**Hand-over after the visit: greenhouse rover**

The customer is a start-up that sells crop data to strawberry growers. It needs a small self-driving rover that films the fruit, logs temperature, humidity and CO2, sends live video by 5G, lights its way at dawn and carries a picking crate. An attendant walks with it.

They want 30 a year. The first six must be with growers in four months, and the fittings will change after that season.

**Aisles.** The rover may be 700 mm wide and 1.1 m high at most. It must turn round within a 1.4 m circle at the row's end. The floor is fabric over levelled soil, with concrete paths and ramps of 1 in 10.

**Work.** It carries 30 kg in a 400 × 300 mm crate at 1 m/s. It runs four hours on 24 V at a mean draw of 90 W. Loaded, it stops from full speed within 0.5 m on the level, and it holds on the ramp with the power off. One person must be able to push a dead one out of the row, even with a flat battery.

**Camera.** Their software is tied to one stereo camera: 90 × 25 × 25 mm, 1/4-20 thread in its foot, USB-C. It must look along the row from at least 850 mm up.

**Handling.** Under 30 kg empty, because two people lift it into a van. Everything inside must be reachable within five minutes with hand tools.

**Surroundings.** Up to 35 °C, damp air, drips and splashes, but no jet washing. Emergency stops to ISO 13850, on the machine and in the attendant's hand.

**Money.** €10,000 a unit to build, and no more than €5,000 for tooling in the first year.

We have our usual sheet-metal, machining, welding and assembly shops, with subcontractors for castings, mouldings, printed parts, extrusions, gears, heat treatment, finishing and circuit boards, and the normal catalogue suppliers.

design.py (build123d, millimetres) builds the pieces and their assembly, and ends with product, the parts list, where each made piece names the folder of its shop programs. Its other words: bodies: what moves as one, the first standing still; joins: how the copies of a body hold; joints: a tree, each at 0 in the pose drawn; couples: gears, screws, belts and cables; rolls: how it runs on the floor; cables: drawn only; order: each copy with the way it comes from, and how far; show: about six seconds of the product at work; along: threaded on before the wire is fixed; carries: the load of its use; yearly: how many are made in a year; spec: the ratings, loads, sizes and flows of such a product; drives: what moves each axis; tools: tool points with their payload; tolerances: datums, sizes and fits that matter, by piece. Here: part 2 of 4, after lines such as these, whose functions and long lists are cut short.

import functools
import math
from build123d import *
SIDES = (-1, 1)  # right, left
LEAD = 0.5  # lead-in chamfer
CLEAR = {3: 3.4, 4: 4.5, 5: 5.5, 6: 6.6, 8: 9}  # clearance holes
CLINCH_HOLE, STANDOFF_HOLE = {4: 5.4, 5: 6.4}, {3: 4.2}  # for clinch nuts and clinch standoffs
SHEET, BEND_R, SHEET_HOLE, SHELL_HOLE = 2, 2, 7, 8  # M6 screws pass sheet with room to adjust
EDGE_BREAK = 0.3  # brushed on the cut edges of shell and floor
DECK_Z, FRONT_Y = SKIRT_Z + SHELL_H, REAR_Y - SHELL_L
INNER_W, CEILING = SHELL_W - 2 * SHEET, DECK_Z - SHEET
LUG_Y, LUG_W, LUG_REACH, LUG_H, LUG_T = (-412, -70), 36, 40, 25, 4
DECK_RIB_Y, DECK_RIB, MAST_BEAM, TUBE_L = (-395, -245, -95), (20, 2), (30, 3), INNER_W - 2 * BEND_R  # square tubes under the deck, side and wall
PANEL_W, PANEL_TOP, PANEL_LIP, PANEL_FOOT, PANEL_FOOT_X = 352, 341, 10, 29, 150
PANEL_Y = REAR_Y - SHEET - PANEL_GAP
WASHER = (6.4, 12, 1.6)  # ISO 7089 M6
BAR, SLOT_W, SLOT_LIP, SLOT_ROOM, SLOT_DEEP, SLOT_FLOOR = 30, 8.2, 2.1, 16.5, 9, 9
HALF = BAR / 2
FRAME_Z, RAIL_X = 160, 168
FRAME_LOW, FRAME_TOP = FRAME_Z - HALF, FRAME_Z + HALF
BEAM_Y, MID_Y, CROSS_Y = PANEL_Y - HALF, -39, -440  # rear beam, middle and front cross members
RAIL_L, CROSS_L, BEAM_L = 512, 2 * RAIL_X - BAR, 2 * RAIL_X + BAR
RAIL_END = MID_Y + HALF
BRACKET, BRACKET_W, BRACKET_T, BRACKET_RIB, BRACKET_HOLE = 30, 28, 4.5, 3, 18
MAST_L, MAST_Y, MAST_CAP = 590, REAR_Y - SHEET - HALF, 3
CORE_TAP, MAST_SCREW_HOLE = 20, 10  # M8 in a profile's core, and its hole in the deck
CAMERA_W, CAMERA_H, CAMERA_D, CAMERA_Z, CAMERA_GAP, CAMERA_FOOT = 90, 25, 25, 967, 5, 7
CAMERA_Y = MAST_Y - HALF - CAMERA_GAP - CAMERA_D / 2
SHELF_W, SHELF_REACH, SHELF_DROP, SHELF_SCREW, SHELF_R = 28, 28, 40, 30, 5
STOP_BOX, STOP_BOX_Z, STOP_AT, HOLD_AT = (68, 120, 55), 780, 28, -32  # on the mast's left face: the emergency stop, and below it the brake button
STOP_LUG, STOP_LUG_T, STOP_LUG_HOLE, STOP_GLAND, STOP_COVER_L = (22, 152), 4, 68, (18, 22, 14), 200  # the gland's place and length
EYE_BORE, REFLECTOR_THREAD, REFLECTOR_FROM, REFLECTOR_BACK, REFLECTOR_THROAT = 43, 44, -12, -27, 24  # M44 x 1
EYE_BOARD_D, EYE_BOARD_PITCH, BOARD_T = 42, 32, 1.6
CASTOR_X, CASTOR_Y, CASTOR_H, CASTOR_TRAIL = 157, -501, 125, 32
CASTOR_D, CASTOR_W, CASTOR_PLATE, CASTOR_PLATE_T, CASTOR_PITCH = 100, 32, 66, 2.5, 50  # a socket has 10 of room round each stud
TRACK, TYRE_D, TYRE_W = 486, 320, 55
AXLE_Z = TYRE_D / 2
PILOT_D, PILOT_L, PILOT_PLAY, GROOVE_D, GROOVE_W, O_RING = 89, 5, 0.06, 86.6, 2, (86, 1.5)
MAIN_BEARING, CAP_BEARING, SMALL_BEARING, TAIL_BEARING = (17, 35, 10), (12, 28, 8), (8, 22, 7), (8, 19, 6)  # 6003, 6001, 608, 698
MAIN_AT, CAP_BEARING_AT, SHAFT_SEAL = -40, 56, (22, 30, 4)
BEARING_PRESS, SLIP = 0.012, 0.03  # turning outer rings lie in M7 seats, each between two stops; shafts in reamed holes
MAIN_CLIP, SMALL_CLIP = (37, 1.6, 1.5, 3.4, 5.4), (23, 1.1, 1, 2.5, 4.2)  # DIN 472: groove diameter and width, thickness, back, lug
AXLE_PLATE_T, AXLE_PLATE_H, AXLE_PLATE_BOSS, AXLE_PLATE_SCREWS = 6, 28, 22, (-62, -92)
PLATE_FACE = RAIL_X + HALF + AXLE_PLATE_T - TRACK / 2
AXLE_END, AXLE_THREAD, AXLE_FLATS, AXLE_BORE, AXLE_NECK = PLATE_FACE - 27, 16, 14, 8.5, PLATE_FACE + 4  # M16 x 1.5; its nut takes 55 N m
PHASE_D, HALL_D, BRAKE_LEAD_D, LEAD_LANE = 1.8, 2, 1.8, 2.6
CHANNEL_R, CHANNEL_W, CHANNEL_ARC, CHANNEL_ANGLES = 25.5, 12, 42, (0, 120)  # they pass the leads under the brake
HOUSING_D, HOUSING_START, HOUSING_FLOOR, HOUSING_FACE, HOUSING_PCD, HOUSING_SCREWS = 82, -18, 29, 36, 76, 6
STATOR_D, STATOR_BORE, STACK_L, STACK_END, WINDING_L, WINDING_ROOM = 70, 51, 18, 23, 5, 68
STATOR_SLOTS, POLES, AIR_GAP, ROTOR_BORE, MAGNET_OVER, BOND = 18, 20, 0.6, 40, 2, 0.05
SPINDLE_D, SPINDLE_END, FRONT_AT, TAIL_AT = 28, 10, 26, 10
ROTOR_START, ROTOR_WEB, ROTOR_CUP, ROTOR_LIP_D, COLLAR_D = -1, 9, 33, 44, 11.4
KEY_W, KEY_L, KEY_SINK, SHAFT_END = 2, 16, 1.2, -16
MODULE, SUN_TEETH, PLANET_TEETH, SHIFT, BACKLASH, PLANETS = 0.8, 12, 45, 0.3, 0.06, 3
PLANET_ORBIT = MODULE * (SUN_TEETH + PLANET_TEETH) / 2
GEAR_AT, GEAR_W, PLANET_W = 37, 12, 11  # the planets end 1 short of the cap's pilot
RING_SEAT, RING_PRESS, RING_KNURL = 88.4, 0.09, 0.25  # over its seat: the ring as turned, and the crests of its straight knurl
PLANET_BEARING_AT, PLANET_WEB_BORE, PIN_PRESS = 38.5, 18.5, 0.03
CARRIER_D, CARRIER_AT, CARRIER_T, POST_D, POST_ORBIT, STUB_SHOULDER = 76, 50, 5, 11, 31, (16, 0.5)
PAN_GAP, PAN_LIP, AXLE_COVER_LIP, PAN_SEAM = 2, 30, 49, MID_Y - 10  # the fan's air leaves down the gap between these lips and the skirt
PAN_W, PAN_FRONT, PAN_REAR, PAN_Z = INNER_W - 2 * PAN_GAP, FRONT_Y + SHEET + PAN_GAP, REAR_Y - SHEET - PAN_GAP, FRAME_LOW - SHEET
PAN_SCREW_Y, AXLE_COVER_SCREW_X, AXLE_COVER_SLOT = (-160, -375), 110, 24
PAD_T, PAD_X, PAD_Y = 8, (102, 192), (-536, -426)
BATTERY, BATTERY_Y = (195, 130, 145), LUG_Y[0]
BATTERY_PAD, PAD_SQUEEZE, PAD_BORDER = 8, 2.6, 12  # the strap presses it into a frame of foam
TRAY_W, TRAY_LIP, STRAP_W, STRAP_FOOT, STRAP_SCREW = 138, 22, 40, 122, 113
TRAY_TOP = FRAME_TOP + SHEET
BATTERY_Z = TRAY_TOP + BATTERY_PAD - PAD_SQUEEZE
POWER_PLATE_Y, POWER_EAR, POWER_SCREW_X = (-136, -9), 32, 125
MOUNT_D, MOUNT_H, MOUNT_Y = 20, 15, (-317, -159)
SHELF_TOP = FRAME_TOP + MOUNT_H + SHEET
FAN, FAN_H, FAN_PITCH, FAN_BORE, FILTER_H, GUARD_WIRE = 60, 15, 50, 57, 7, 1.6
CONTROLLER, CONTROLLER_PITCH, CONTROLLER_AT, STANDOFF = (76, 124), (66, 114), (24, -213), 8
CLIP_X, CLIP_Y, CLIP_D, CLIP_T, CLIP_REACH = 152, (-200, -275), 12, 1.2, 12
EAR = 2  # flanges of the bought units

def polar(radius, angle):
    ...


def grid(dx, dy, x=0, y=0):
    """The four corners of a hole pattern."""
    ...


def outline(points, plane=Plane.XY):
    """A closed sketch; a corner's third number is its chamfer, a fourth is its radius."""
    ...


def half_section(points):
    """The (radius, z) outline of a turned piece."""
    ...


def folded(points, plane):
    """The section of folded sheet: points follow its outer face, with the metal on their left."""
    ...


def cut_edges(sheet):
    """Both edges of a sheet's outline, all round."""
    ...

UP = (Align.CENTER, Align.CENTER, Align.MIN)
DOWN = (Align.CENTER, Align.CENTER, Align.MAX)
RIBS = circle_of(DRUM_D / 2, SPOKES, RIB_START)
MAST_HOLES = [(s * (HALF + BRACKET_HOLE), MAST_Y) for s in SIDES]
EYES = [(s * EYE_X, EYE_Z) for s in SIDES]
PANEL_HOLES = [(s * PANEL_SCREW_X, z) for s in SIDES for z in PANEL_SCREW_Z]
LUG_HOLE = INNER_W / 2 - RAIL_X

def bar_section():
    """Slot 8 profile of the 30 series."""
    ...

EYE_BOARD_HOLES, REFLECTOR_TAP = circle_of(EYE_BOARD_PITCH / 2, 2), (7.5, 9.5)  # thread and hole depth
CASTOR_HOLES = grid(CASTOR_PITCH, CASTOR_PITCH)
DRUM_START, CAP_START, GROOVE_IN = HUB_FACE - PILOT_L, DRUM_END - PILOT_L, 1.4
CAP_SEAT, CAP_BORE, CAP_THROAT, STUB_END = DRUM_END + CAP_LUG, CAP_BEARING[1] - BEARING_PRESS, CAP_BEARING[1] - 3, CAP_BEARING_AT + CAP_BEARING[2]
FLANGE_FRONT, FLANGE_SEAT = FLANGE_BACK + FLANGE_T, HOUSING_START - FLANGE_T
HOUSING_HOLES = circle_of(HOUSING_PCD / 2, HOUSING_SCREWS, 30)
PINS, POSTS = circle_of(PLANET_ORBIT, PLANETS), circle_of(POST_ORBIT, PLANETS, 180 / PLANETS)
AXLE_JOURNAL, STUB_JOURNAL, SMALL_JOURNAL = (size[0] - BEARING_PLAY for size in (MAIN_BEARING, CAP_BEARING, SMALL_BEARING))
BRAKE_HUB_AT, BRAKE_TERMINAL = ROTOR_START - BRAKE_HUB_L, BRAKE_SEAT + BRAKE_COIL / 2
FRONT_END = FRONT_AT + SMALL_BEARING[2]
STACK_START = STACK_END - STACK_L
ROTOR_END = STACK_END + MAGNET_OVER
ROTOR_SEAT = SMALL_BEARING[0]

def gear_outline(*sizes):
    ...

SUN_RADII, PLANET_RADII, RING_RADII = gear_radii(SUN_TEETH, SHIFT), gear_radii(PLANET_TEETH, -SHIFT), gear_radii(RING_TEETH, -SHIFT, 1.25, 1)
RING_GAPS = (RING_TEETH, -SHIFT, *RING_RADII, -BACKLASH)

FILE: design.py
GEAR_END, PLANET_END, SUN_END = GEAR_AT + GEAR_W, GEAR_AT + PLANET_W, GEAR_AT + GEAR_W + 0.4
KEY_AT, SHAFT_SHOULDER = ROTOR_WEB - KEY_L / 2 - 0.5, BRAKE_HUB_AT + 0.5
SUN_OUTSIDE = [(3, SHAFT_END, LEAD), (3, SHAFT_SHOULDER), ((ROTOR_SEAT - SLIP) / 2, SHAFT_SHOULDER, 0.3), ((ROTOR_SEAT - SLIP) / 2, ROTOR_WEB + 0.2),
               (SMALL_JOURNAL / 2, TAIL_AT), (SMALL_JOURNAL / 2, FRONT_END)]
SHAFT_RELIEF = (2.3, SHAFT_SHOULDER - 1.5, SHAFT_SHOULDER)  # radius and ends of the thread's relief


def make_sun_shaft():
    """Rotor shaft with the pinion cut on it and an M6 end."""
    with BuildPart() as shaft:
        revolve(half_section([(0, SHAFT_END), *SUN_OUTSIDE, (0, FRONT_END)]), Axis.Z)
        with BuildSketch(Plane.XY.offset(SHAFT_RELIEF[1])):
            Circle(SMALL_BEARING[0] / 2)
            Circle(SHAFT_RELIEF[0], mode=Mode.SUBTRACT)
        extrude(amount=SHAFT_RELIEF[2] - SHAFT_RELIEF[1], mode=Mode.SUBTRACT)
        extrude(gear_outline(SUN_TEETH, SHIFT, *SUN_RADII, BACKLASH).moved(Pos(0, 0, FRONT_END)), SUN_END - FRONT_END, dir=(0, 0, 1))
        with BuildSketch(Plane.YZ.offset(SMALL_BEARING[0] / 2 - KEY_SINK)):
            with Locations((0, KEY_AT)):
                SlotOverall(KEY_L, KEY_W, rotation=90)
        extrude(amount=KEY_W, mode=Mode.SUBTRACT)
    return shaft.part


PLANET_SEAT, PLANET_CLIP_AT = SMALL_BEARING[1] - BEARING_PRESS, PLANET_BEARING_AT + SMALL_BEARING[2]
PLANET_INSIDE = [(PLANET_SEAT / 2, PLANET_END, LEAD), (PLANET_SEAT / 2, PLANET_BEARING_AT), (PLANET_WEB_BORE / 2, PLANET_BEARING_AT), (PLANET_WEB_BORE / 2, GEAR_AT)]


def make_planet():
    """Its teeth are hardened and greased; its bearing lies between a shoulder and a circlip."""
    with BuildPart() as planet:
        extrude(gear_outline(PLANET_TEETH, -SHIFT, *PLANET_RADII, BACKLASH).moved(Pos(0, 0, GEAR_AT)), PLANET_W, dir=(0, 0, 1))
        revolve(half_section([(PLANET_ORBIT, PLANET_END), *PLANET_INSIDE, (PLANET_ORBIT, GEAR_AT)]), Axis.Z, mode=Mode.INTERSECT)
        with Locations((0, 0, PLANET_CLIP_AT)):
            Cylinder(SMALL_CLIP[0] / 2, SMALL_CLIP[1], align=UP, mode=Mode.SUBTRACT)
    return planet.part


CARRIER_FACE, CARRIER_PAD, CARRIER_BORE = CARRIER_AT + CARRIER_T, PLANET_CLIP_AT + 0.3, SMALL_BEARING[0]
PIN_R = SMALL_BEARING[0] / 2
PIN_OUTSIDE = [(PIN_R + PIN_PRESS / 2, HOUSING_FLOOR + 0.5, LEAD), (PIN_R + PIN_PRESS / 2, HOUSING_FACE), (COLLAR_D / 2, HOUSING_FACE), (COLLAR_D / 2, PLANET_BEARING_AT),
               (SMALL_JOURNAL / 2, PLANET_BEARING_AT), (SMALL_JOURNAL / 2, CARRIER_PAD - 0.5), (PIN_R - SLIP, CARRIER_PAD - 0.1), (PIN_R - SLIP, CARRIER_FACE - 0.5, LEAD)]


def make_planet_pin():
    with BuildPart() as pin:
        revolve(half_section([(0, PIN_OUTSIDE[0][1]), *PIN_OUTSIDE, (0, PIN_OUTSIDE[-1][1])]), Axis.Z)
    return pin.part


RING_OUTSIDE = [((RING_SEAT + RING_PRESS) / 2, GEAR_AT, LEAD), ((RING_SEAT + RING_PRESS) / 2, GEAR_END - 0.4)]


def make_ring_gear():
    """Its outside is knurled, and the crests cut their own splines as it is pressed into the drum."""
    with BuildPart() as ring:
        revolve(half_section([(0, GEAR_AT), *RING_OUTSIDE, (0, RING_OUTSIDE[-1][1])]), Axis.Z)
        extrude(gear_outline(*RING_GAPS), GEAR_END, dir=(0, 0, 1), mode=Mode.SUBTRACT)
    return ring.part


CARRIER_OUTSIDE = [(STUB_JOURNAL / 2, STUB_END, LEAD), (STUB_JOURNAL / 2, CARRIER_FACE + STUB_SHOULDER[1]), (STUB_SHOULDER[0] / 2, CARRIER_FACE + STUB_SHOULDER[1]),
                   (STUB_SHOULDER[0] / 2, CARRIER_FACE), (CARRIER_D / 2, CARRIER_FACE, LEAD), (CARRIER_D / 2, CARRIER_AT)]


def make_carrier():
    """Fixed bridge over the planets; its stub carries the cap's bearing."""
    with BuildPart() as carrier:
        revolve(half_section([(0, STUB_END), *CARRIER_OUTSIDE, (0, CARRIER_AT)]), Axis.Z)
        for places, d, foot, bore in ((POSTS, POST_D, HOUSING_FACE, CLEAR[4]), (PINS, COLLAR_D, CARRIER_PAD, CARRIER_BORE)):
            with Locations(*[(x, y, foot) for x, y in places]):
                Cylinder(d / 2, CARRIER_AT - foot, align=UP)
                Cylinder(bore / 2, CARRIER_FACE - foot, align=UP, mode=Mode.SUBTRACT)
    return carrier.part


WINDING_IN, WINDING_OUT = STATOR_BORE / 2 + 1.3, STATOR_D / 2 - 2
WINDING_MID, WINDING_BACK = (WINDING_IN + WINDING_OUT) / 2, STACK_START - WINDING_L
PHASE_ANGLES, PHASE_STUB, HALL_PLUG = [CHANNEL_ANGLES[1] + k * 360 / STATOR_SLOTS for k in (-1, 0, 1)], 1, 3.5


def make_stator_stack():
    with BuildPart() as stack:
        with Locations((0, 0, STACK_START)):
            Cylinder(STATOR_D / 2, STACK_L, align=UP)
            Cylinder(STATOR_BORE / 2, STACK_L, align=UP, mode=Mode.SUBTRACT)
            with PolarLocations(STATOR_BORE / 2, STATOR_SLOTS, 10):
                Box(2.4, 1.2, STACK_L, align=UP, mode=Mode.SUBTRACT)
    return stack.part


def make_stator_windings():
    with BuildPart() as windings:
        for face, end in ((STACK_START, WINDING_BACK), (STACK_END, STACK_END + WINDING_L)):
            revolve(half_section([(WINDING_IN, face), (WINDING_OUT, face), (WINDING_OUT, end, 1.5), (WINDING_IN, end, 1.5)]), Axis.Z)
            with Locations((0, 0, end)):
                with PolarLocations(WINDING_MID, STATOR_SLOTS, 10):
                    Box(9, 1, 1.5 * WINDING_L, mode=Mode.SUBTRACT)
    return windings.part


def make_hall_board():
    """Sensor board on the inboard windings, and the ends of the three phases."""
    with BuildPart() as board:
        with BuildSketch(Plane.XY.offset(WINDING_BACK)):
            Circle(WINDING_MID + 2)
            Circle(STATOR_BORE / 2 + 0.1, mode=Mode.SUBTRACT)
            Rectangle(STATOR_D, STATOR_D, align=(Align.MAX, Align.CENTER), mode=Mode.SUBTRACT)
        extrude(amount=-1.2)
        with Locations((0, 0, WINDING_BACK)):
            with PolarLocations(STATOR_BORE / 2 + 0.65, 3, -240 / POLES, 720 / POLES):
                Box(1, 2.8, WINDING_L - 0.2, align=UP)
            with Locations((WINDING_MID, 0)):
                Box(3, 7, HALL_PLUG, align=DOWN)
            with Locations(*[polar(WINDING_MID, a) for a in PHASE_ANGLES]):
                Cylinder(PHASE_D / 2, PHASE_STUB, align=DOWN)
    return board.part


def make_magnet_ring():
    outer, length = STATOR_BORE / 2 - AIR_GAP, STACK_L + 2 * MAGNET_OVER
    with BuildPart() as ring:
        with Locations((0, 0, ROTOR_END)):
            Cylinder(outer, length, align=DOWN)
            Cylinder(ROTOR_BORE / 2, length, align=DOWN, mode=Mode.SUBTRACT)
            with PolarLocations(outer, POLES):
                Box(5.4, 0.5, length, align=DOWN, mode=Mode.SUBTRACT)
    return ring.part


# ---------------------------------------------------------------- frame and floor

def make_side_rail():
    """z runs forward from its rear end; the shell's screws pass through it."""
    with BuildPart() as rail:
        extrude(bar_section(), RAIL_L)
        with Locations(*[Location((0, 0, RAIL_END - y), (90, 0, 0)) for y in LUG_Y]):
            Cylinder(CLEAR[6] / 2, BAR, mode=Mode.SUBTRACT)
    return rail.part


def make_rear_beam():
    with BuildPart() as beam:
        extrude(bar_section(), BEAM_L)
        with Locations((0, 0, 0), (0, 0, BEAM_L - CORE_TAP)):
            Cylinder(8 / 2, CORE_TAP, align=UP, mode=Mode.SUBTRACT)
    return beam.part


def make_cross_member():
    with BuildPart() as member:
        extrude(bar_section(), CROSS_L)
    return member.part


AXLE_SLOT_D, AXLE_SLOT_W = AXLE_THREAD + 1, AXLE_FLATS + 0.1  # ISO 273 fine, so that its milled corners clear the edges of the axle's flats


def axle_hole():
    with BuildSketch() as hole:
        Circle(AXLE_SLOT_D / 2)
        Rectangle(2 * AXLE_SLOT_D, AXLE_SLOT_W, mode=Mode.INTERSECT)
        fillet(hole.vertices(), 3.2)
    return hole.sketch


def make_axle_plate():
    """x runs rearward from the axle, and y upward."""
    high, boss, front, rear = AXLE_PLATE_H / 2, AXLE_PLATE_BOSS, AXLE_PLATE_SCREWS[-1] - 13, BEAM_Y + AXLE_PLATE_H / 2
    top = [(rear, high, 0, 4), (boss + 6, high, 0, 4), (boss - 4, boss, 0, 8), (4 - boss, boss, 0, 8), (-boss - 6, high, 0, 4), (front, high, 0, 4)]
    with BuildPart() as plate:
        extrude(outline([(front, -high, 0, 4), (rear, -high, 0, 4), *top]), AXLE_PLATE_T, dir=(0, 0, 1))
        extrude(axle_hole(), AXLE_PLATE_T, mode=Mode.SUBTRACT)
        with Locations(*[(y, 0) for y in AXLE_PLATE_SCREWS]):
            Hole(CLEAR[6] / 2)
        with Locations((BEAM_Y, 0)):
            Hole(CLEAR[8] / 2)
    return plate.part


PAD_HOLES = [(RAIL_X, CASTOR_Y), (RAIL_X, CROSS_Y), (PAD_X[0] + 13, CROSS_Y)]
PAD_STUDS = grid(CASTOR_PITCH, CASTOR_PITCH, CASTOR_X, CASTOR_Y)


def make_castor_pad():
    """The left pad; turned over, it is the right one."""
    (x0, x1), (y0, y1) = PAD_X, PAD_Y
    with BuildPart() as pad:
        extrude(outline([(x0 + 18, y0, 0, 6), (x1, y0, 0, 6), (x1, y1, 0, 6), (x0, y1, 0, 6), (x0, y1 - 30, 0, 6)]), PAD_T, dir=(0, 0, 1))
        for places, d in ((PAD_HOLES, CLEAR[6]), (PAD_STUDS, 6)):
            with Locations(*places):
                Hole(d / 2)
    return pad.part


# Bought units on the plates: body, screw holes, place on the floor plan, turn
COMPUTER = ((130, 100, 55), grid(144, 70), (-92, -232), 90)
ROUTER = ((100, 74, 28), [(-57, 0), (57, 0)], (105, -206), 90)
CONVERTER = ((60, 44, 24), [(-37, 0), (37, 0)])
CONVERTER_12, CONVERTER_5 = (*CONVERTER, (18, -304), 0), (*CONVERTER, (105, -304), 0)
DRIVERS = [((76, 52, 26), [(-44, 0), (44, 0)], (s * 100, -108), 90 - s * 90) for s in SIDES]
CONTACTOR = ((34, 48, 44), [(-23, 0), (23, 0)], (0, -108), 0)
FUSE_HOLDER = ((70, 20, 22), [(-41, 0), (41, 0)], (-138, -420), 90)
DISTRIBUTOR = ((48, 70, 24), [(-30, 0), (30, 0)], (0, -47), 90)
PRECHARGE = ((28, 16, 14), [(-21, 0), (21, 0)], (70, MID_Y), 90)
CHARGE_DIODE = (*PRECHARGE[:2], (100, MID_Y), 90)
SHUNT = ((30, 60, 24), PRECHARGE[1], (-76, MID_Y), 90)
SHELF_UNITS, POWER_UNITS = [COMPUTER, ROUTER, CONVERTER_12, CONVERTER_5], [*DRIVERS, CONTACTOR, DISTRIBUTOR, PRECHARGE, CHARGE_DIODE, SHUNT]


def unit_place(unit, z=0):
    return Location((*unit[2], z), (0, 0, unit[3]))


def unit_holes(units):
    return [tuple((unit_place(unit) * Pos(*hole)).position)[:2] for unit in units for hole in unit[1]]


PAN_SCREWS = [(s * RAIL_X, y) for s in SIDES for y in PAN_SCREW_Y] + [(0, CROSS_Y)]
LUG_SCREWS = [(s * RAIL_X, y) for s in SIDES for y in LUG_Y]
PAD_SCREWS = [(s * x, y) for s in SIDES for x, y in PAD_HOLES]
PAN_HOLES, PAN_END, PAN_NOTCH = PAN_SCREWS + PAD_SCREWS + LUG_SCREWS, PAN_SEAM - 0.5, BEND_R + 1.5 * SHEET  # the notch relieves its front corners
AXLE_COVER_SCREWS = [(s * AXLE_COVER_SCREW_X, y) for s in SIDES for y in (MID_Y, BEAM_Y)]
PAN_SECTION, AXLE_COVER_SECTION = ([(-PAN_W / 2, lip), (-PAN_W / 2, 0), (PAN_W / 2, 0), (PAN_W / 2, lip)] for lip in (PAN_LIP, AXLE_COVER_LIP))
PAN_NOSE = [(PAN_FRONT, PAN_LIP), (PAN_FRONT, 0), (PAN_FRONT + PAN_NOTCH, 0)]


def make_floor_pan():
    """Closed underneath; its three lips stand inside the skirt."""
    with BuildPart() as pan:
        extrude(folded(PAN_SECTION, Plane.XZ.offset(-PAN_END)), PAN_END - PAN_FRONT - PAN_NOTCH, dir=(0, -1, 0))
        extrude(folded(PAN_NOSE, Plane.YZ), PAN_W / 2 - PAN_NOTCH, both=True)
        chamfer(cut_edges(pan), EDGE_BREAK)
        with Locations(*PAN_HOLES):
            Hole(SHEET_HOLE / 2)
    return pan.part


def make_axle_cover():
    """Closes the floor under the axle nuts once they are tight; its tall lips stand behind the shell's slots."""
    with BuildPart() as cover:
        extrude(folded(AXLE_COVER_SECTION, Plane.XZ.offset(-PAN_REAR)), PAN_REAR - PAN_SEAM, dir=(0, -1, 0))
        with GridLocations(PAN_W, 0, 2, 1):
            Box(2 * PAN_NOTCH, AXLE_COVER_SLOT, AXLE_COVER_LIP, align=UP, mode=Mode.SUBTRACT)
        chamfer(cut_edges(cover), EDGE_BREAK)
        with Locations(*AXLE_COVER_SCREWS):
            Hole(SHEET_HOLE / 2)
    return cover.part


TRAY_SCREWS = grid(2 * RAIL_X, TRAY_W - 26, 0, BATTERY_Y)
STRAP_SCREWS = [(s * STRAP_SCREW, BATTERY_Y) for s in SIDES]
TRAY_HOLES = ((TRAY_SCREWS, SHEET_HOLE), (STRAP_SCREWS, CLINCH_HOLE[5]), (unit_holes([FUSE_HOLDER]), CLINCH_HOLE[4]))
TRAY_NOTCH = (2 * BAR, LUG_W + 6, 4)  # at each end, for a lug of the shell
TRAY_SECTION = [(BATTERY_Y + s * TRAY_W / 2, z) for s, z in ((-1, TRAY_LIP), (-1, 0), (1, 0), (1, TRAY_LIP))]


def make_battery_tray():
    with BuildPart() as tray:
        extrude(folded(TRAY_SECTION, Plane.YZ), BEAM_L / 2, both=True)
        with BuildSketch():
            with Locations(*[(s * BEAM_L / 2, BATTERY_Y) for s in SIDES]):
                RectangleRounded(*TRAY_NOTCH)
        extrude(amount=SHEET, mode=Mode.SUBTRACT)
        for places, d in TRAY_HOLES:
            with Locations(*places):
                Hole(d / 2)
    return tray.part


STRAP_X, STRAP_H = BATTERY[0] / 2 + 0.5 + SHEET, BATTERY_Z + BATTERY[2] + SHEET - TRAY_TOP

STRAP_SECTION = [(STRAP_FOOT, SHEET), (STRAP_X, SHEET), (STRAP_X, STRAP_H), (-STRAP_X, STRAP_H), (-STRAP_X, SHEET), (-STRAP_FOOT, SHEET)]


def make_battery_strap():
    with BuildPart() as strap:
        extrude(folded(STRAP_SECTION, Plane.XZ), STRAP_W / 2, both=True)
        with Locations(*[(x, 0) for x, y in STRAP_SCREWS]):
            Hole(CLEAR[6] / 2)
    return strap.part


def make_battery_pad():
    with BuildPart() as pad:
        with BuildSketch():
            RectangleRounded(BATTERY[0] - 35, BATTERY[1] - 20, PAD_BORDER + 4)
            offset(amount=-PAD_BORDER, mode=Mode.SUBTRACT)
        extrude(amount=BATTERY_PAD)
    return pad.part


POWER_SCREWS = [(s * x, y) for s in SIDES for x, y in ((RAIL_X, POWER_PLATE_Y[0] + POWER_EAR / 2), (POWER_SCREW_X, MID_Y))]
PLATE_HALF = RAIL_X + 13


def make_power_plate():
    """Its ears lie on the rails; behind them the shell's lugs pass."""
    (front, rear), waist = POWER_PLATE_Y, CROSS_L / 2 - 3
    side = [(PLATE_HALF, front, 0, 4), (PLATE_HALF, front + POWER_EAR, 0, 4), (waist, front + POWER_EAR, 0, 4), (waist, rear, 0, 4)]
    with BuildPart() as plate:
        extrude(outline(side + [(-p[0], *p[1:]) for p in side[::-1]]), SHEET, dir=(0, 0, 1))
        for places, d in ((POWER_SCREWS, SHEET_HOLE), (unit_holes(POWER_UNITS), CLINCH_HOLE[4])):
            with Locations(*places):
                Hole(d / 2)
    return plate.part


MOUNTS = [(s * RAIL_X, y) for s in SIDES for y in MOUNT_Y]
CLIP_HOLES = [(s * CLIP_X, y) for s in SIDES for y in CLIP_Y]
CONTROLLER_HOLES = grid(*CONTROLLER_PITCH, *CONTROLLER_AT)


def make_electronics_plate():
    front, rear = MOUNT_Y
    with BuildPart() as plate:
        with BuildSketch():
            with Locations((0, (front + rear) / 2)):
                RectangleRounded(2 * PLATE_HALF, rear - front + 2 * MOUNT_D, 5)
        extrude(amount=SHEET)
        for places, d in ((MOUNTS, SHEET_HOLE), (unit_holes(SHELF_UNITS) + CLIP_HOLES, CLINCH_HOLE[4]), (CONTROLLER_HOLES, STANDOFF_HOLE[3])):
            with Locations(*places):
                Hole(d / 2)
    return plate.part


# What the rear panel carries, seen from behind: place, with its height above the floor, and thread or bore
MAIN_SWITCH, BRAKE_RELEASE = ((-85, 225), 22), ((-124, 262), 22)
RELEASE_NOTCH = (3.2, 12.95)  # IEC 60947-5-1 key notch: its width, and its end from the hole's centre
BULKHEAD = 16
RADIO_STOP, CAMERA_SOCKET, AIR_SENSOR, INTAKE = ((-25, 258), BULKHEAD), ((0, 305), BULKHEAD), ((60, 292), BULKHEAD), ((50, 222), FAN_BORE)
CHARGE_SOCKET, STOP_SOCKET = ((-25, 210), BULKHEAD), ((-85, 302), BULKHEAD)
ANTENNAS = [((122, z), BULKHEAD) for z in (300, 210)]
BULKHEADS, FAN_HOLES = [CHARGE_SOCKET, RADIO_STOP, CAMERA_SOCKET, AIR_SENSOR, *ANTENNAS, STOP_SOCKET], grid(FAN_PITCH, FAN_PITCH, *INTAKE[0])
PANEL_CUTS = [*[(place, CLINCH_HOLE[5]) for place in PANEL_HOLES], *[(place, CLEAR[4]) for place in FAN_HOLES], INTAKE,
              *[(place, d + 0.3) for place, d in (MAIN_SWITCH, BRAKE_RELEASE, *BULKHEADS)]]
PANEL_SECTION, PANEL_CORNER = [(PANEL_TOP, -PANEL_LIP), (PANEL_TOP, 0), (FRAME_TOP, 0), (FRAME_TOP, -PANEL_FOOT)], 4


def make_rear_panel():
    """Its foot is screwed to the rear beam, and its lip keeps it flat against the gasket; z = 0 is its outer face."""
    with BuildPart() as panel:
        extrude(folded(PANEL_SECTION, Plane.YZ), PANEL_W / 2, both=True)
        fillet(panel.edges().filter_by(Axis.Y).filter_by(lambda edge: edge.center().Z < -PANEL_LIP / 2), PANEL_CORNER)
        for place, d in PANEL_CUTS:
            with Locations(place):
                Hole(d / 2, SHEET)
        with Locations(BRAKE_RELEASE[0]):
            Box(*RELEASE_NOTCH, SHEET, align=(Align.CENTER, Align.MIN, Align.MAX), mode=Mode.SUBTRACT)
        with Locations(*[Location((s * PANEL_FOOT_X, FRAME_TOP, -HALF), (90, 0, 0)) for s in SIDES]):
            Hole(SHEET_HOLE / 2, SHEET)
    return panel.part


# ---------------------------------------------------------------- circuit boards

SOCKETS = {"right driver": (-20, 55), "contactor": (-3.5, 55), "supply": (9, 56), "stop button": (21.5, 55),
           "radio stop": (32.5, 18), "left driver": (32.5, -14), "left brake": (32.5, -31), "charge pilot": (32.5, -43),
           "air sensor": (-17, -55), "right eye": (-3, -55), "fan": (8, -55), "left eye": (19, -55),
           "brake release": (-32.5, 6), "precharge": (-32.5, -8), "right brake": (-32.5, -21), "computer": (-32.5, -37)}
EYE_SOCKET = (0, -7)


def make_controller_board():
    with BuildPart() as board:
        with BuildSketch():
            RectangleRounded(*CONTROLLER, 3)
            with GridLocations(*CONTROLLER_PITCH, 2, 2):
                Circle(3.2 / 2, mode=Mode.SUBTRACT)
        extrude(amount=BOARD_T)
    return board.part


def make_eye_board():
    with BuildPart() as board:
        Cylinder(EYE_BOARD_D / 2, BOARD_T, align=UP)
        with Locations(*EYE_BOARD_HOLES):
            Hole(3.2 / 2)
    return board.part


# ---------------------------------------------------------------- standard parts

CAP_HEADS = {3: (5.5, 3, 2.5), 4: (7, 4, 3), 5: (8.5, 5, 4), 6: (10, 6, 5), 6.35: (9.5, 6.35, 4.8), 8: (13, 8, 6)}  # head diameter, height, key
BUTTON_HEADS = {4: (7.6, 2.2, 2.5), 5: (9.5, 2.75, 3), 6: (10.5, 3.3, 4), 8: (14, 4.4, 5)}


def shank(d, length):
    return [(0, 0), (0, -length), (d / 2, -length, min(0.12 * d, 0.6)), (d / 2, 0)]


def make_cap_screw(d, length):
    head, high, key = CAP_HEADS[d]
    with BuildPart() as screw:
        revolve(half_section(shank(d, length)[1:] + [(head / 2, 0), (head / 2, high, 0.08 * d), (0, high)]), Axis.Z)
        with BuildSketch(Plane.XY.offset(high)):
            RegularPolygon(key / 2, 6, major_radius=False)
        extrude(amount=-0.55 * high, mode=Mode.SUBTRACT)
    return screw.part


def make_button_screw(d, length):
    head, high, key = BUTTON_HEADS[d]
    with BuildPart() as screw:
        with BuildSketch(Plane.XZ):
            with BuildLine():
                Polyline((0.64 * key, high), (0, high), (0, -length), (d / 2 - 0.5, -length), (d / 2, 0.5 - length), (d / 2, 0), (head / 2, 0), (head / 2, 0.15 * high))
                RadiusArc((0.64 * key, high), (head / 2, 0.15 * high), 0.6 * head)
            make_face()
        revolve(axis=Axis.Z)
        with BuildSketch(Plane.XY.offset(high)):
            RegularPolygon(key / 2, 6, major_radius=False)
        extrude(amount=-0.6 * high, mode=Mode.SUBTRACT)
    return screw.part


def make_clinch_stud(d, length):
    # its head, pressed flush into the pad, is left off
    with BuildPart() as stud:
        Cylinder(d / 2, length, align=UP)
        chamfer(stud.edges().group_by(Axis.Z)[-1], 0.1 * d)
    return stud.part


def make_nut(d, flats, high):
    with BuildPart() as nut:
        with BuildSketch():
            RegularPolygon(flats / 2, 6, major_radius=False)
            Circle(d / 2, mode=Mode.SUBTRACT)
        extrude(amount=high)
    return nut.part


def make_lock_nut(d, flats, body, collar):
    """The collar holds a nylon ring."""
    with BuildPart() as nut:
        add(make_nut(d, flats, body))
        with Locations((0, 0, body)):
            Cone(0.47 * flats, 0.4 * flats, collar, align=UP)
        Hole(d / 2)
    return nut.part


def make_flange_nut(d, flats, high, flange, rim):
    with BuildPart() as nut:
        add(make_nut(d, flats, high))
        revolve(half_section([(d / 2, 0), (flange / 2, 0), (flange / 2, rim), (d / 2, rim + 1.2)]), Axis.Z)
    return nut.part


def make_washer(bore, outside, thick):
    with BuildPart() as washer:
        Cylinder(outside / 2, thick, align=UP)
        Hole(bore / 2)
    return washer.part


def make_clinch_nut(d, outside):
    with BuildPart() as nut:
        Cylinder(outside / 2, 2, align=UP)
        Cylinder(CLINCH_HOLE[d] / 2, 0.9, align=DOWN)
        Hole(d / 2)
    return nut.part


def make_spring_nut():
    """For slot 8; its shoulders lie on z = 0, the slot runs along x, and its sprung ball keeps it where it is put."""
    half, thick, bevel, rib, neck, end, length, ball = 6.5, 5.6, 2.4, 1.6, 3.9, 8, 20, 3.5
    side = [(half, -thick, bevel), (half, 0), (neck, 0), (neck, rib)]
    with BuildPart() as nut:
        extrude(outline(side + [(-p[0], *p[1:]) for p in side[::-1]], Plane.YZ.offset(-end)), length, dir=(1, 0, 0))
        with Locations((length - end - ball, 0, SLOT_LIP - SLOT_DEEP + ball / 2)):
            Sphere(ball / 2)
        Hole(6 / 2)
    return nut.part


def make_inner_ring(bore, outside, width):
    land = (bore + 0.32 * (outside - bore)) / 2
    return turned([(bore / 2, 0, 0.3), (land, 0), (land, width), (bore / 2, width, 0.3)])


def make_outer_ring(bore, outside, width):
    """With the balls and both seals."""
    inner, lip = (bore + 0.32 * (outside - bore)) / 2 + 0.05, (outside - 0.32 * (outside - bore)) / 2
    with BuildPart() as ring:
        revolve(half_section([(inner, 0.3), (lip, 0.3), (lip, 0), (outside / 2, 0, 0.3), (outside / 2, width, 0.3), (lip, width), (lip, width - 0.3), (inner, width - 0.3)]), Axis.Z)
    return ring.part


def make_circlip(groove, slot, thick, back, lug):
    with BuildPart() as clip:
        with BuildSketch():
            Circle(groove / 2)
            with Locations((0, -0.2 * back)):
                Circle(groove / 2 - 0.8 * back, mode=Mode.SUBTRACT)
            with PolarLocations(groove / 2 - lug / 2 - 0.1, 2, 245, 100):
                Circle(lug / 2)
                Circle(lug / 4.4, mode=Mode.SUBTRACT)
            Rectangle(groove / 4.5, groove, align=(Align.CENTER, Align.MAX), mode=Mode.SUBTRACT)
        extrude(amount=thick)
    return clip.part

def make_shaft_seal():
    shaft, outside, width = SHAFT_SEAL[0] / 2, SHAFT_SEAL[1] / 2, SHAFT_SEAL[2]
    with BuildPart() as seal:
        revolve(half_section([(shaft + 0.5, 0), (outside, 0), (outside, width), (outside - 1.2, width), (outside - 1.2, 1.2), (shaft + 1.6, 1.2), (shaft + 1.2, width - 0.5),
                              (shaft + 0.5, width - 0.5), (shaft, width - 1.2), (shaft, width - 1.6), (shaft + 0.5, 1.2)]), Axis.Z)
    return seal.part


def make_o_ring(bore, cord):
    with BuildPart() as ring:
        Torus((bore + cord) / 2, cord / 2)
    return ring.part


def make_key():
    with BuildPart() as key:
        with BuildSketch():
            SlotOverall(KEY_L, KEY_W)
        extrude(amount=KEY_W)
    return key.part


MOUNT_PLATE, MOUNT_STUD = 2, 8


def make_mount_foot():
    with BuildPart() as foot:
        Cylinder(MOUNT_D / 2, MOUNT_PLATE, align=UP)
        Cylinder(6 / 2, MOUNT_STUD, align=DOWN)
    return foot.part


def make_mount_rubber():
    with BuildPart() as rubber:
        with Locations((0, 0, MOUNT_H - MOUNT_PLATE)):
            Cylinder(MOUNT_D / 2, MOUNT_H - 2 * MOUNT_PLATE, align=DOWN)
            Hole(4.5, 5.5)
    return rubber.part


def make_mount_head():
    with BuildPart() as head:
        with Locations((0, 0, MOUNT_H)):
            Cylinder(MOUNT_D / 2, MOUNT_PLATE, align=DOWN)
            Cylinder(4.5, MOUNT_PLATE + 5.5, align=DOWN)
            Hole(6 / 2, 7)
    return head.part


def make_cable_clip():
    """P-clip; its screw stands on the origin and the bundle runs along y."""
    with BuildPart() as clip:
        with BuildSketch(Plane.XZ):
            with Locations((5, 0)):
                Rectangle(CLIP_REACH + 5, 2 * CLIP_T, align=(Align.MAX, Align.MIN))
            with Locations((-CLIP_REACH, CLIP_D / 2 + CLIP_T + 0.01)):
                Circle(CLIP_D / 2 + CLIP_T)
                Circle(CLIP_D / 2, mode=Mode.SUBTRACT)
        extrude(amount=5, both=True)
        Hole(CLEAR[4] / 2)
    return clip.part


# ---------------------------------------------------------------- electrical units

STUD = 6  # height of a terminal over its case
DRIVER_WAYS = {"plus": (-30, 16), "minus": (-30, 0), "bus": (-30, -16), "U": (30, 18), "V": (30, 9), "W": (30, 0), "Hall": (30, -9)}
COMPUTER_PORTS = {"supply": 48, "network": 22, "camera": -4, "serial": -55}
ROUTER_WAYS = {"supply": (42, -27), "network": (42, 26), "right antenna": (42, 8), "left antenna": (42, -10)}
PORT_Z = 16
BATTERY_POSTS = {"plus": (-60, 45), "minus": (66, 45)}
DISTRIBUTOR_WAYS = {"in": (16, -27), "precharge": (0, -27), "contactor": (-16, -8), "minus": (0, 27), "left driver": (-16, -27), "right driver": (-16, 27),
                    "charge": (16, -10), "12 V": (16, 10), "5 V": (16, 27), "shunt": (0, 10)}
CONTACTOR_WAYS = {"in": (8, 15), "out": (-8, -15), "out 2": (8, -15), "precharge": (8, 0), "coil": (-8, 15), "shunt": (-8, 0)}
RESISTOR_WAYS = {"in": (-8, 0), "out": (8, 0)}
DIODE_WAYS = {"in": (9, 0), "out": (-9, 0), "release": (0, 0)}  # "out" and "release" are one pole
SHUNT_WAYS = {"plus": (-8, -22), "minus": (8, -22)}
CONVERTER_WAYS = {"in": (22, -12), "out": (-22, 12), "out 2": (0, 12)}
FUSE_WAYS = {"in": (-26, 0), "charge": (0, 0), "out": (26, 0)}
SWITCH_WAY = 11


def flanged_unit(unit, studs=(), ports=(), fins=0):
    """A case on a screw flange; studs stand on its top, and ports are sockets on its faces."""
    (long, wide, high), holes = unit[:2]
    with BuildPart() as case:
        Box(long, wide, high, align=UP)
        fillet(case.edges().filter_by(Axis.Z), 3)
        if fins:
            with Locations((0, 0, high)):
                with GridLocations(0, 7, 1, fins):
                    Box(long - 36, 4, 7, align=DOWN, mode=Mode.SUBTRACT)
        with BuildSketch():
            RectangleRounded(2 * holes[-1][0] + 10, 2 * holes[-1][1] + 14, 3)
            with Locations(*holes):
                Circle(CLEAR[4] / 2, mode=Mode.SUBTRACT)
        extrude(amount=EAR)
        for x, y in studs:
            with Locations((x, y, high)):
                Cylinder(3, STUD, align=UP)
        for x, y in ports:
            with Locations((x, y, PORT_Z)):
                Box(2 * STUD, 2 * STUD, 9)
    return case.part


def make_computer():
    return flanged_unit(COMPUTER, ports=[(x, -COMPUTER[0][1] / 2) for x in COMPUTER_PORTS.values()], fins=13)


def make_router():
    return flanged_unit(ROUTER, studs=ROUTER_WAYS.values())


def make_converter():
    return flanged_unit(CONVERTER_12, studs=CONVERTER_WAYS.values(), fins=2)


def make_motor_driver():
    return flanged_unit(DRIVERS[0], studs=DRIVER_WAYS.values(), fins=6)


def make_contactor():
    return flanged_unit(CONTACTOR, studs=CONTACTOR_WAYS.values())


def make_precharge_resistor():
    return flanged_unit(PRECHARGE, studs=RESISTOR_WAYS.values())


def make_charge_diode():
    return flanged_unit(CHARGE_DIODE, studs=DIODE_WAYS.values())


def make_shunt_regulator():
    return flanged_unit(SHUNT, studs=SHUNT_WAYS.values())


def make_fuse_holder():
    return flanged_unit(FUSE_HOLDER, studs=FUSE_WAYS.values())


def make_distribution_block():
    return flanged_unit(DISTRIBUTOR, studs=DISTRIBUTOR_WAYS.values())


def make_battery():
    with BuildPart() as battery:
        Box(*BATTERY, align=UP)
        fillet(battery.edges(), 4)
        with Locations(*[(x, y, BATTERY[2]) for x, y in BATTERY_POSTS.values()]):
            Box(14, 2 * STUD, 12, align=UP)
    return battery.part


FAN_HUB = 29


def make_fan_frame():
    with BuildPart() as frame:
        with BuildSketch():
            RectangleRounded(FAN, FAN, 4)
            Circle(FAN_BORE / 2, mode=Mode.SUBTRACT)
            with GridLocations(FAN_PITCH, FAN_PITCH, 2, 2):
                Circle(4.3 / 2, mode=Mode.SUBTRACT)
        extrude(amount=FAN_H)
        with Locations((0, 0, FAN_H)):
            Cylinder(FAN_HUB / 2, 2.4, align=DOWN)
            Cylinder(3, FAN_H - 3, align=DOWN)
            with PolarLocations(FAN_BORE / 4 + 7, 3, 90):
                Box(16, 3, 2.4, align=DOWN)
    return frame.part


def make_fan_rotor():
    with BuildPart() as rotor:
        with Locations((0, 0, 1)):
            Cylinder(FAN_HUB / 2, FAN_H - 4, align=UP)
        with Locations((0, 0, FAN_H)):
            Hole(3, FAN_H - 3)
        with PolarLocations(20, 7):
            with Locations((0, 0, 6.5)):
                Box(14, 12, 1, rotation=(40, 0, 0))
    return rotor.part


def make_finger_guard():
    """Keeps fingers and leads out of the fan."""
    with BuildPart() as guard:
        with BuildSketch():
            for radius in (26, 20, 14, 8):
                Circle(radius + GUARD_WIRE / 2)
                Circle(radius - GUARD_WIRE / 2, mode=Mode.SUBTRACT)
            for turn in (45, -45):
                Rectangle(FAN_PITCH * math.sqrt(2), GUARD_WIRE, rotation=turn)
            with GridLocations(FAN_PITCH, FAN_PITCH, 2, 2):
                Circle(CLEAR[4] / 2 + GUARD_WIRE)
                Circle(CLEAR[4] / 2, mode=Mode.SUBTRACT)
        extrude(amount=GUARD_WIRE)
    return guard.part


def make_filter_guard():
    """It lies outside the rear panel, from z = 0 down."""
    # its louvred cover snaps off to change the mat; cover and base are one solid
    with BuildPart() as guard:
        with BuildSketch():
            RectangleRounded(FAN + 4, FAN + 4, 5)
            with GridLocations(FAN_PITCH, FAN_PITCH, 2, 2):
                Circle(CLEAR[4] / 2, mode=Mode.SUBTRACT)
        extrude(amount=-FILTER_H)
        Hole(FAN_BORE / 2 + 1, FILTER_H - 2)
        with BuildSketch():
            with GridLocations(0, 7, 1, 7):
                Rectangle(FAN, 4.5)
            Circle(FAN_BORE / 2 - 1, mode=Mode.INTERSECT)
        extrude(amount=-FILTER_H, mode=Mode.SUBTRACT)
    return guard.part


def make_filter_mat():
    with BuildPart() as mat:
        Cylinder(FAN_BORE / 2 + 1, FILTER_H - 2, align=DOWN)
    return mat.part


def turned(points):
    with BuildPart() as part:
        revolve(half_section(points), Axis.Z)
    return part.part


SWITCH_DEEP, BULKHEAD_DEEP = 44, 12
CHARGE_THREAD_D, CHARGE_THREAD, CHARGE_INSERT_D = 12, (6, 13), 8  # IEC 61076-2-111, M12 x 1, T-coded: its thread, from and to
COUPLING_D, COUPLING, LEAD_PLUG_L = 14, (4, 12), 40  # the camera socket's M14 x 1, from and to, and the end of its plug
SHIELD_D, SHIELD_REACH, SHIELD_PLATES, SHIELD_PITCH = 56, 42, 5, 10


def make_stop_box():
    """Its back lies on the mast's side, and y runs upward; the lead leaves through the gland below."""
    wide, high, deep = STOP_BOX
    with BuildPart() as box:
        Box(wide, high, deep, align=UP)
        fillet(box.edges().filter_by(Axis.Z), 6)
        with BuildSketch():
            RectangleRounded(*STOP_LUG, 5)
            with Locations((0, STOP_LUG_HOLE), (0, -STOP_LUG_HOLE)):
                Circle(CLEAR[6] / 2, mode=Mode.SUBTRACT)
        extrude(amount=STOP_LUG_T)
        with Locations((0, STOP_AT, deep)):
            Cylinder(14.75, 11, align=UP)
        with Locations((0, STOP_AT, deep + 11)):
            Hole(9.2, 6)
        with Locations(Location((STOP_GLAND[0], -high / 2, STOP_GLAND[1]), (90, 0, 0))):
            Cylinder(7, STOP_GLAND[2], align=UP)
    return box.part


def make_stop_button_head():
    return turned([(0, 10), (9.2, 10), (9.2, 20), (20, 20, 0, 1.5), (20, 39, 0, 9.5), (0, 39)])


def make_brake_button():
    """Held down while the rover is pushed by hand."""
    return turned([(0, 0), (14.5, 0), (14.5, 3, 1), (11, 3), (11, 9, 1), (0, 9)])


def make_main_switch_body():
    with BuildPart() as body:
        revolve(half_section([(0, STUD - SWITCH_DEEP), (22, STUD - SWITCH_DEEP, 0, 3), (22, -SHEET), (11, -SHEET), (11, 10), (3.02, 10), (3.02, 22, LEAD), (0, 22)]), Axis.Z)
        with Locations(*[(s * SWITCH_WAY, 0, -SWITCH_DEEP) for s in SIDES]):
            Cylinder(3, STUD, align=UP)
    return body.part


def make_main_switch_knob():
    with BuildPart() as knob:
        with BuildSketch(Plane.XY.offset(10)):
            Circle(17)
        extrude(amount=5)
        with BuildSketch(Plane.XY.offset(15)):
            SlotOverall(33, 9, rotation=90)
        extrude(amount=14)
        Cylinder(3, 22, align=UP, mode=Mode.SUBTRACT)
    return knob.part


# The brake release: its handle points to the left for driving, and to the right for pushing by hand
RELEASE_REACH = 14  # handle's length from the axis to its pointer end
RELEASE_BEZEL = 30  # bezel diameter
RELEASE_RIM = 9  # bezel height above the panel
RELEASE_FACE = 23  # diameter of the turning part in the bezel
RELEASE_TALL = 25  # highest point above the panel
RELEASE_DRAWN = 45  # pointer as drawn, left of upright
RELEASE_PANEL = 2  # panel thickness that the nut is drawn for
RELEASE_BLOCKS = 2  # contact blocks: one in the middle, or two left and right of it
RELEASE_DEPTH = 45  # depth behind the panel's front, without wires
RELEASE_WAYS, RELEASE_THROW = (20, 30), 90  # pitch of its terminals, and the handle's turn


def make_release_head():
    with BuildPart() as head:
        with Locations((0, 0, RELEASE_RIM / 2)):
            Cylinder(RELEASE_BEZEL / 2, RELEASE_RIM)
        chamfer(head.edges().group_by(Axis.Z)[-1], 1.5)
        with Locations((0, 0, -8)):
            Cylinder(11, 16)  # M22 barrel through the panel
        with Locations((0, 11.5, -0.4 * RELEASE_PANEL)):
            Box(3, 2.4, 0.8 * RELEASE_PANEL)  # lug that sits in the hole's notch
        with Locations((0, 0, RELEASE_RIM / 2 + 1)):
            Cylinder(RELEASE_FACE / 2 + 0.15, RELEASE_RIM - 2, mode=Mode.SUBTRACT)  # pocket for the turning part
        with Locations((0, 0, -9)):
            Cylinder(8, 14, mode=Mode.SUBTRACT)
        with Locations((0, 10, -14)):
            Box(3, 5, 4, mode=Mode.SUBTRACT)  # keyway for the carrier
    return head.part


def make_release_nut():
    with BuildPart() as nut:
        with Locations((0, 0, -RELEASE_PANEL - 2.5)):
            Cylinder(14.3, 5)
            Cylinder(11, 5, mode=Mode.SUBTRACT)
            with PolarLocations(14.6, 12):
                Cylinder(1.2, 5, mode=Mode.SUBTRACT)  # grips for the ring spanner
    return nut.part


def make_release_handle():
    with BuildPart() as handle:
        with Locations((0, 0, RELEASE_RIM / 2 + 1.25)):
            Cylinder(RELEASE_FACE / 2, RELEASE_RIM - 1.5)
        with BuildSketch(Plane.XY.offset(RELEASE_RIM + 0.3)):
            with Locations((0, (RELEASE_REACH - 13) / 2)):
                RectangleRounded(8, RELEASE_REACH + 13, 3.5)
        extrude(amount=RELEASE_TALL - RELEASE_RIM - 0.3, taper=3)
        fillet(handle.edges().group_by(Axis.Z)[-1], 0.8)
        with Locations((0, RELEASE_REACH / 2 + 1, RELEASE_TALL)):
            Box(1.6, RELEASE_REACH - 5, 1, mode=Mode.SUBTRACT)  # white pointer line
    return handle.part.rotate(Axis.Z, RELEASE_DRAWN)


def make_release_contacts():
    deep = RELEASE_DEPTH - 20
    with BuildPart() as block:
        with Locations((0, 0, -16)):
            Box(30, 34, 8)  # carrier, clamped on the barrel
        with Locations((0, 0, -14)):
            Cylinder(11.05, 4, mode=Mode.SUBTRACT)
        with Locations((0, 10, -14)):
            Box(3, 4, 4)  # its key
        with Locations((0, 0, -20 - deep / 2)):
            with GridLocations(20, 1, RELEASE_BLOCKS, 1):  # three places, 10 apart; of two blocks the middle stays free
                Box(9.8, 40, deep)
        with Locations((0, 0, -RELEASE_DEPTH)):
            with GridLocations(20, 30, RELEASE_BLOCKS, 2):
                Cylinder(3.3, 8, mode=Mode.SUBTRACT)
        with Locations((0, 0, -RELEASE_DEPTH + 3)):
            with GridLocations(20, 30, RELEASE_BLOCKS, 2):
                Cylinder(2.9, 2)  # terminal screws
                with Locations((0, 0, -1)):
                    Box(5, 0.8, 1.2, mode=Mode.SUBTRACT)
        with Locations((0, 0, -RELEASE_DEPTH + 8)):
            with GridLocations(20, 40, RELEASE_BLOCKS, 2):
                Box(5, 8, 4, mode=Mode.SUBTRACT)  # wire entries
    return block.part


BULKHEAD_STUB = [(0, -BULKHEAD_DEEP), (BULKHEAD / 2, -BULKHEAD_DEEP, LEAD), (BULKHEAD / 2, 0)]


def make_charge_socket():
    start, end = CHARGE_THREAD
    return turned([*BULKHEAD_STUB, (11, 0), (11, 3), (7.5, 3), (7.5, end, LEAD), (CHARGE_THREAD_D / 2, end), (CHARGE_THREAD_D / 2, start - 1),
                   (CHARGE_INSERT_D / 2, start - 1), (CHARGE_INSERT_D / 2, end - 1), (0, end - 1)])


def make_charge_cap():
    # its seal and its tether are left off
    (start, end), bore = CHARGE_THREAD, CHARGE_INSERT_D / 2 + 0.5
    return turned([(0, end), (bore, end), (bore, start), (CHARGE_THREAD_D / 2, start, LEAD), (CHARGE_THREAD_D / 2, end), (8.5, end), (8.5, end + 8, 1), (0, end + 8)])


def make_camera_socket():
    return turned([*BULKHEAD_STUB, (11, 0), (11, 3), (COUPLING_D / 2, 3), (COUPLING_D / 2, COUPLING[1], LEAD), (0, COUPLING[1])])


def make_camera_lead_plug():
    start, end = COUPLING
    return turned([(0, end), (COUPLING_D / 2, end), (COUPLING_D / 2, start), (9.5, start), (9.5, end + 8, 1), (7, end + 8), (4, LEAD_PLUG_L), (0, LEAD_PLUG_L)])


def make_antenna():
    """It stands square on the panel, which is its ground plane."""
    return turned([*BULKHEAD_STUB, (18, 0), (18, 6), (16, 58, 0, 10), (0, 58)])


def make_radio_stop():
    return turned([*BULKHEAD_STUB, (22, 0), (22, 24, 0, 8), (0, 24)])


def make_air_sensor():
    """A probe in a stack of white louvres, on an arm that holds it off the panel."""
    rim = SHIELD_D / 2
    with BuildPart() as shield:
        Cylinder(9, SHIELD_PLATES * SHIELD_PITCH - 6)
        with Locations(*[(0, 0, (k - SHIELD_PLATES / 2) * SHIELD_PITCH) for k in range(SHIELD_PLATES)]):
            add(turned([(0, 5.5), (rim - 9, 5.5), (rim - 1.5, 0), (rim, 0), (rim - 8.5, 7), (0, 7)]))
    with BuildPart() as sensor:
        revolve(half_section([*BULKHEAD_STUB, (11, 0), (11, 4), (6, 4), (6, SHIELD_REACH), (0, SHIELD_REACH)]), Axis.Z)
        with Locations(Location((0, 0, SHIELD_REACH), (-90, 0, 0))):
            add(shield.part)
    return sensor.part


# ---------------------------------------------------------------- places

X, Y, Z = Vector(1, 0, 0), Vector(0, 1, 0), Vector(0, 0, 1)
FLIP = Rot(180, 0, 0)


def facing(at, way, along):
    """A place whose z points along way, and whose x along the other direction."""
    return Plane(at, x_dir=along, z_dir=way).location


def lifted(places, z):
    return [place * Pos(0, 0, z) for place in places]


def on_hubs(z=0, spots=((0, 0),), turn=Location()):
    return [hub * Pos(x, y, z) * turn for hub in HUBS for x, y in spots]


def on_eyes(z=0, spots=((0, 0),), turn=Location()):
    return [eye * Pos(x, y, z) * turn for eye in EYE_PLACES for x, y in spots]


def on_panel(item, z=0):
    return PANEL * Pos(*item[0], z)


HUBS = [facing((s * TRACK / 2, 0, AXLE_Z), s * X, s * Y) for s in SIDES]
PLANET_PLACES = [hub * Rot(0, 0, k * 360 / PLANETS) * Pos(PLANET_ORBIT, 0) for hub in HUBS for k in range(PLANETS)]
EYE_PLACES = [facing((x, FRONT_Y, z), -Y, X) for x, z in EYES]
CASTORS = [Pos(s * CASTOR_X, CASTOR_Y) for s in SIDES]
CAMERA = Pos(0, CAMERA_Y, CAMERA_Z - CAMERA_H / 2)
CAMERA_PLUG = CAMERA * Pos(-CAMERA_W / 2, 2, CAMERA_H / 2)
PANEL = facing((0, PANEL_Y, 0), Y, -X)
LUGS = [facing((s * INNER_W / 2, y, FRAME_TOP), Z, -s * X) for s in SIDES for y in LUG_Y]
CONTROLLER_Z = SHELF_TOP - SHEET + STANDOFF
FAN_PLACE = on_panel(INTAKE, -SHEET) * FLIP

LOWER_BRACKETS = [facing((s * CROSS_L / 2, y + way * HALF, FRAME_Z), way * Y, -s * X) for y, way in ((MID_Y, -1), (CROSS_Y, 1)) for s in SIDES]
MAST_BRACKETS = [facing((s * HALF, MAST_Y, DECK_Z), Z, s * X) for s in SIDES]
BRACKETS = LOWER_BRACKETS + MAST_BRACKETS


def legs(brackets):
    return [b * leg for b in brackets for leg in (Pos(BRACKET_HOLE, 0), facing((0, 0, BRACKET_HOLE), X, Z))]


# Seats of the slot nuts: on a profile's face, with x along its slot
along_bar = lambda x: Y if abs(x) == RAIL_X else X
under_frame = lambda spots: [facing((x, y, FRAME_LOW), -Z, along_bar(x)) for x, y in spots]
over_frame = lambda spots: [facing((x, y, FRAME_TOP), Z, along_bar(x)) for x, y in spots]
BRACKET_SEATS, DECK_SEATS = legs(LOWER_BRACKETS) + legs(MAST_BRACKETS)[1::2], legs(MAST_BRACKETS)[::2]
PAN_SEATS, AXLE_COVER_SEATS, PAD_SEATS = under_frame(PAN_SCREWS), under_frame(AXLE_COVER_SCREWS), under_frame(PAD_SCREWS)
TRAY_SEATS, POWER_SEATS, MOUNT_SEATS = over_frame(TRAY_SCREWS), over_frame(POWER_SCREWS), over_frame(MOUNTS)
FOOT_SEATS = over_frame([(s * PANEL_FOOT_X, BEAM_Y) for s in SIDES])
AXLE_SEATS = [facing((s * BEAM_L / 2, y, FRAME_Z), s * X, Y) for s in SIDES for y in AXLE_PLATE_SCREWS]
CAMERA_SEAT = [facing((0, MAST_Y - HALF, CAMERA_Z - CAMERA_H / 2 - SHELF_SCREW), -Y, Z)]
STOP_PLACE = facing((HALF, MAST_Y, STOP_BOX_Z), X, Y)
STOP_SEATS = [facing((HALF, MAST_Y, STOP_BOX_Z + s * STOP_LUG_HOLE), X, Z) for s in SIDES]
SEATS = BRACKET_SEATS + PAN_SEATS + AXLE_COVER_SEATS + PAD_SEATS + TRAY_SEATS + POWER_SEATS + MOUNT_SEATS + FOOT_SEATS + AXLE_SEATS + CAMERA_SEAT + STOP_SEATS

BRACKET_SCREWS, DECK_SCREWS = lifted(BRACKET_SEATS, BRACKET_T), lifted(DECK_SEATS, BRACKET_T)
CAMERA_BRACKET_SCREW = lifted(CAMERA_SEAT, SHEET + WASHER[2])
STOP_SCREWS = lifted(STOP_SEATS, STOP_LUG_T)
PAN_FIXING, AXLE_COVER_FIXING, TRAY_FIXING, POWER_FIXING, FOOT_FIXING = (lifted(seats, SHEET) for seats in (PAN_SEATS, AXLE_COVER_SEATS, TRAY_SEATS, POWER_SEATS, FOOT_SEATS))
MOUNT_FIXING, AXLE_FIXING = lifted(MOUNT_SEATS, MOUNT_H + SHEET), lifted(AXLE_SEATS, AXLE_PLATE_T)
SHEET_SCREWS = PAN_FIXING + AXLE_COVER_FIXING + TRAY_FIXING + POWER_FIXING + FOOT_FIXING + MOUNT_FIXING
PANEL_SEATS, MAST_BEAM_LOW = [PANEL * Pos(x, y) for x, y in PANEL_HOLES], CEILING - MAST_BEAM[0]
MAST_FIXING, SHELL_FIXING, CAMERA_FIXING = Pos(0, MAST_Y, MAST_BEAM_LOW) * FLIP, [Pos(x, y, PAN_Z) * FLIP for x, y in LUG_SCREWS], CAMERA * Pos(0, 0, -SHEET) * FLIP
M5_NUTS = [Pos(x, y, FRAME_TOP) * FLIP for x, y in STRAP_SCREWS] + [lug * Pos(LUG_HOLE, 0, LUG_T) for lug in LUGS] + [seat * FLIP for seat in lifted(PANEL_SEATS, -SHEET)]
MAST_WASHER, SHELL_WASHER, AXLE_WASHER = (8.4, 24, 2), (5.3, 15, 1), (17, 28, 2.5)  # ISO 7093, ISO 7093 and ISO 7092
FLANGE_NUT = (6, 10, 6, 14.2, 1.1)  # DIN 6923 M6
FLANGE_NUTS = on_hubs(BRAKE_HUB_AT, turn=FLIP) + [Pos(x, y, MAST_BEAM_LOW) * FLIP for x, y in MAST_HOLES]

# The sheets that carry bought units: piece, top face, screw holes
CARRIERS = [("Battery tray-1", TRAY_TOP, unit_holes([FUSE_HOLDER])), ("Power plate-1", TRAY_TOP, unit_holes(POWER_UNITS)), ("Electronics plate-1", SHELF_TOP, unit_holes(SHELF_UNITS) + CLIP_HOLES)]
UNIT_SPOTS = {piece: [Pos(x, y, top) for x, y in holes] for piece, top, holes in CARRIERS}
UNIT_SEATS = [spot for spots in UNIT_SPOTS.values() for spot in spots]
CLIP_SEATS = UNIT_SEATS[-len(CLIP_HOLES):]
UNIT_SCREWS = lifted(UNIT_SEATS[:-len(CLIP_HOLES)], EAR) + lifted(CLIP_SEATS, 2 * CLIP_T)
CASTOR_SPOTS = [castor * Pos(x, y, CASTOR_H) for castor in CASTORS for x, y in CASTOR_HOLES]
BOARD_SCREWS = [Pos(x, y, CONTROLLER_Z + BOARD_T) for x, y in CONTROLLER_HOLES] + on_eyes(REFLECTOR_BACK - BOARD_T, EYE_BOARD_HOLES, FLIP)
RIM_SCREWS = on_hubs(FLANGE_SEAT, HOUSING_HOLES, FLIP) + on_hubs(CAP_SEAT, RIBS)
O_RINGS = on_hubs(DRUM_START + GROOVE_IN + GROOVE_W / 2) + on_hubs(CAP_START + GROOVE_IN + GROOVE_W / 2)
SMALL_BEARINGS = on_hubs(FRONT_AT) + lifted(PLANET_PLACES, PLANET_BEARING_AT)
WASHER_FACE = PLATE_FACE - AXLE_PLATE_T


def copies(part, places):
    return [place * part for place in places]
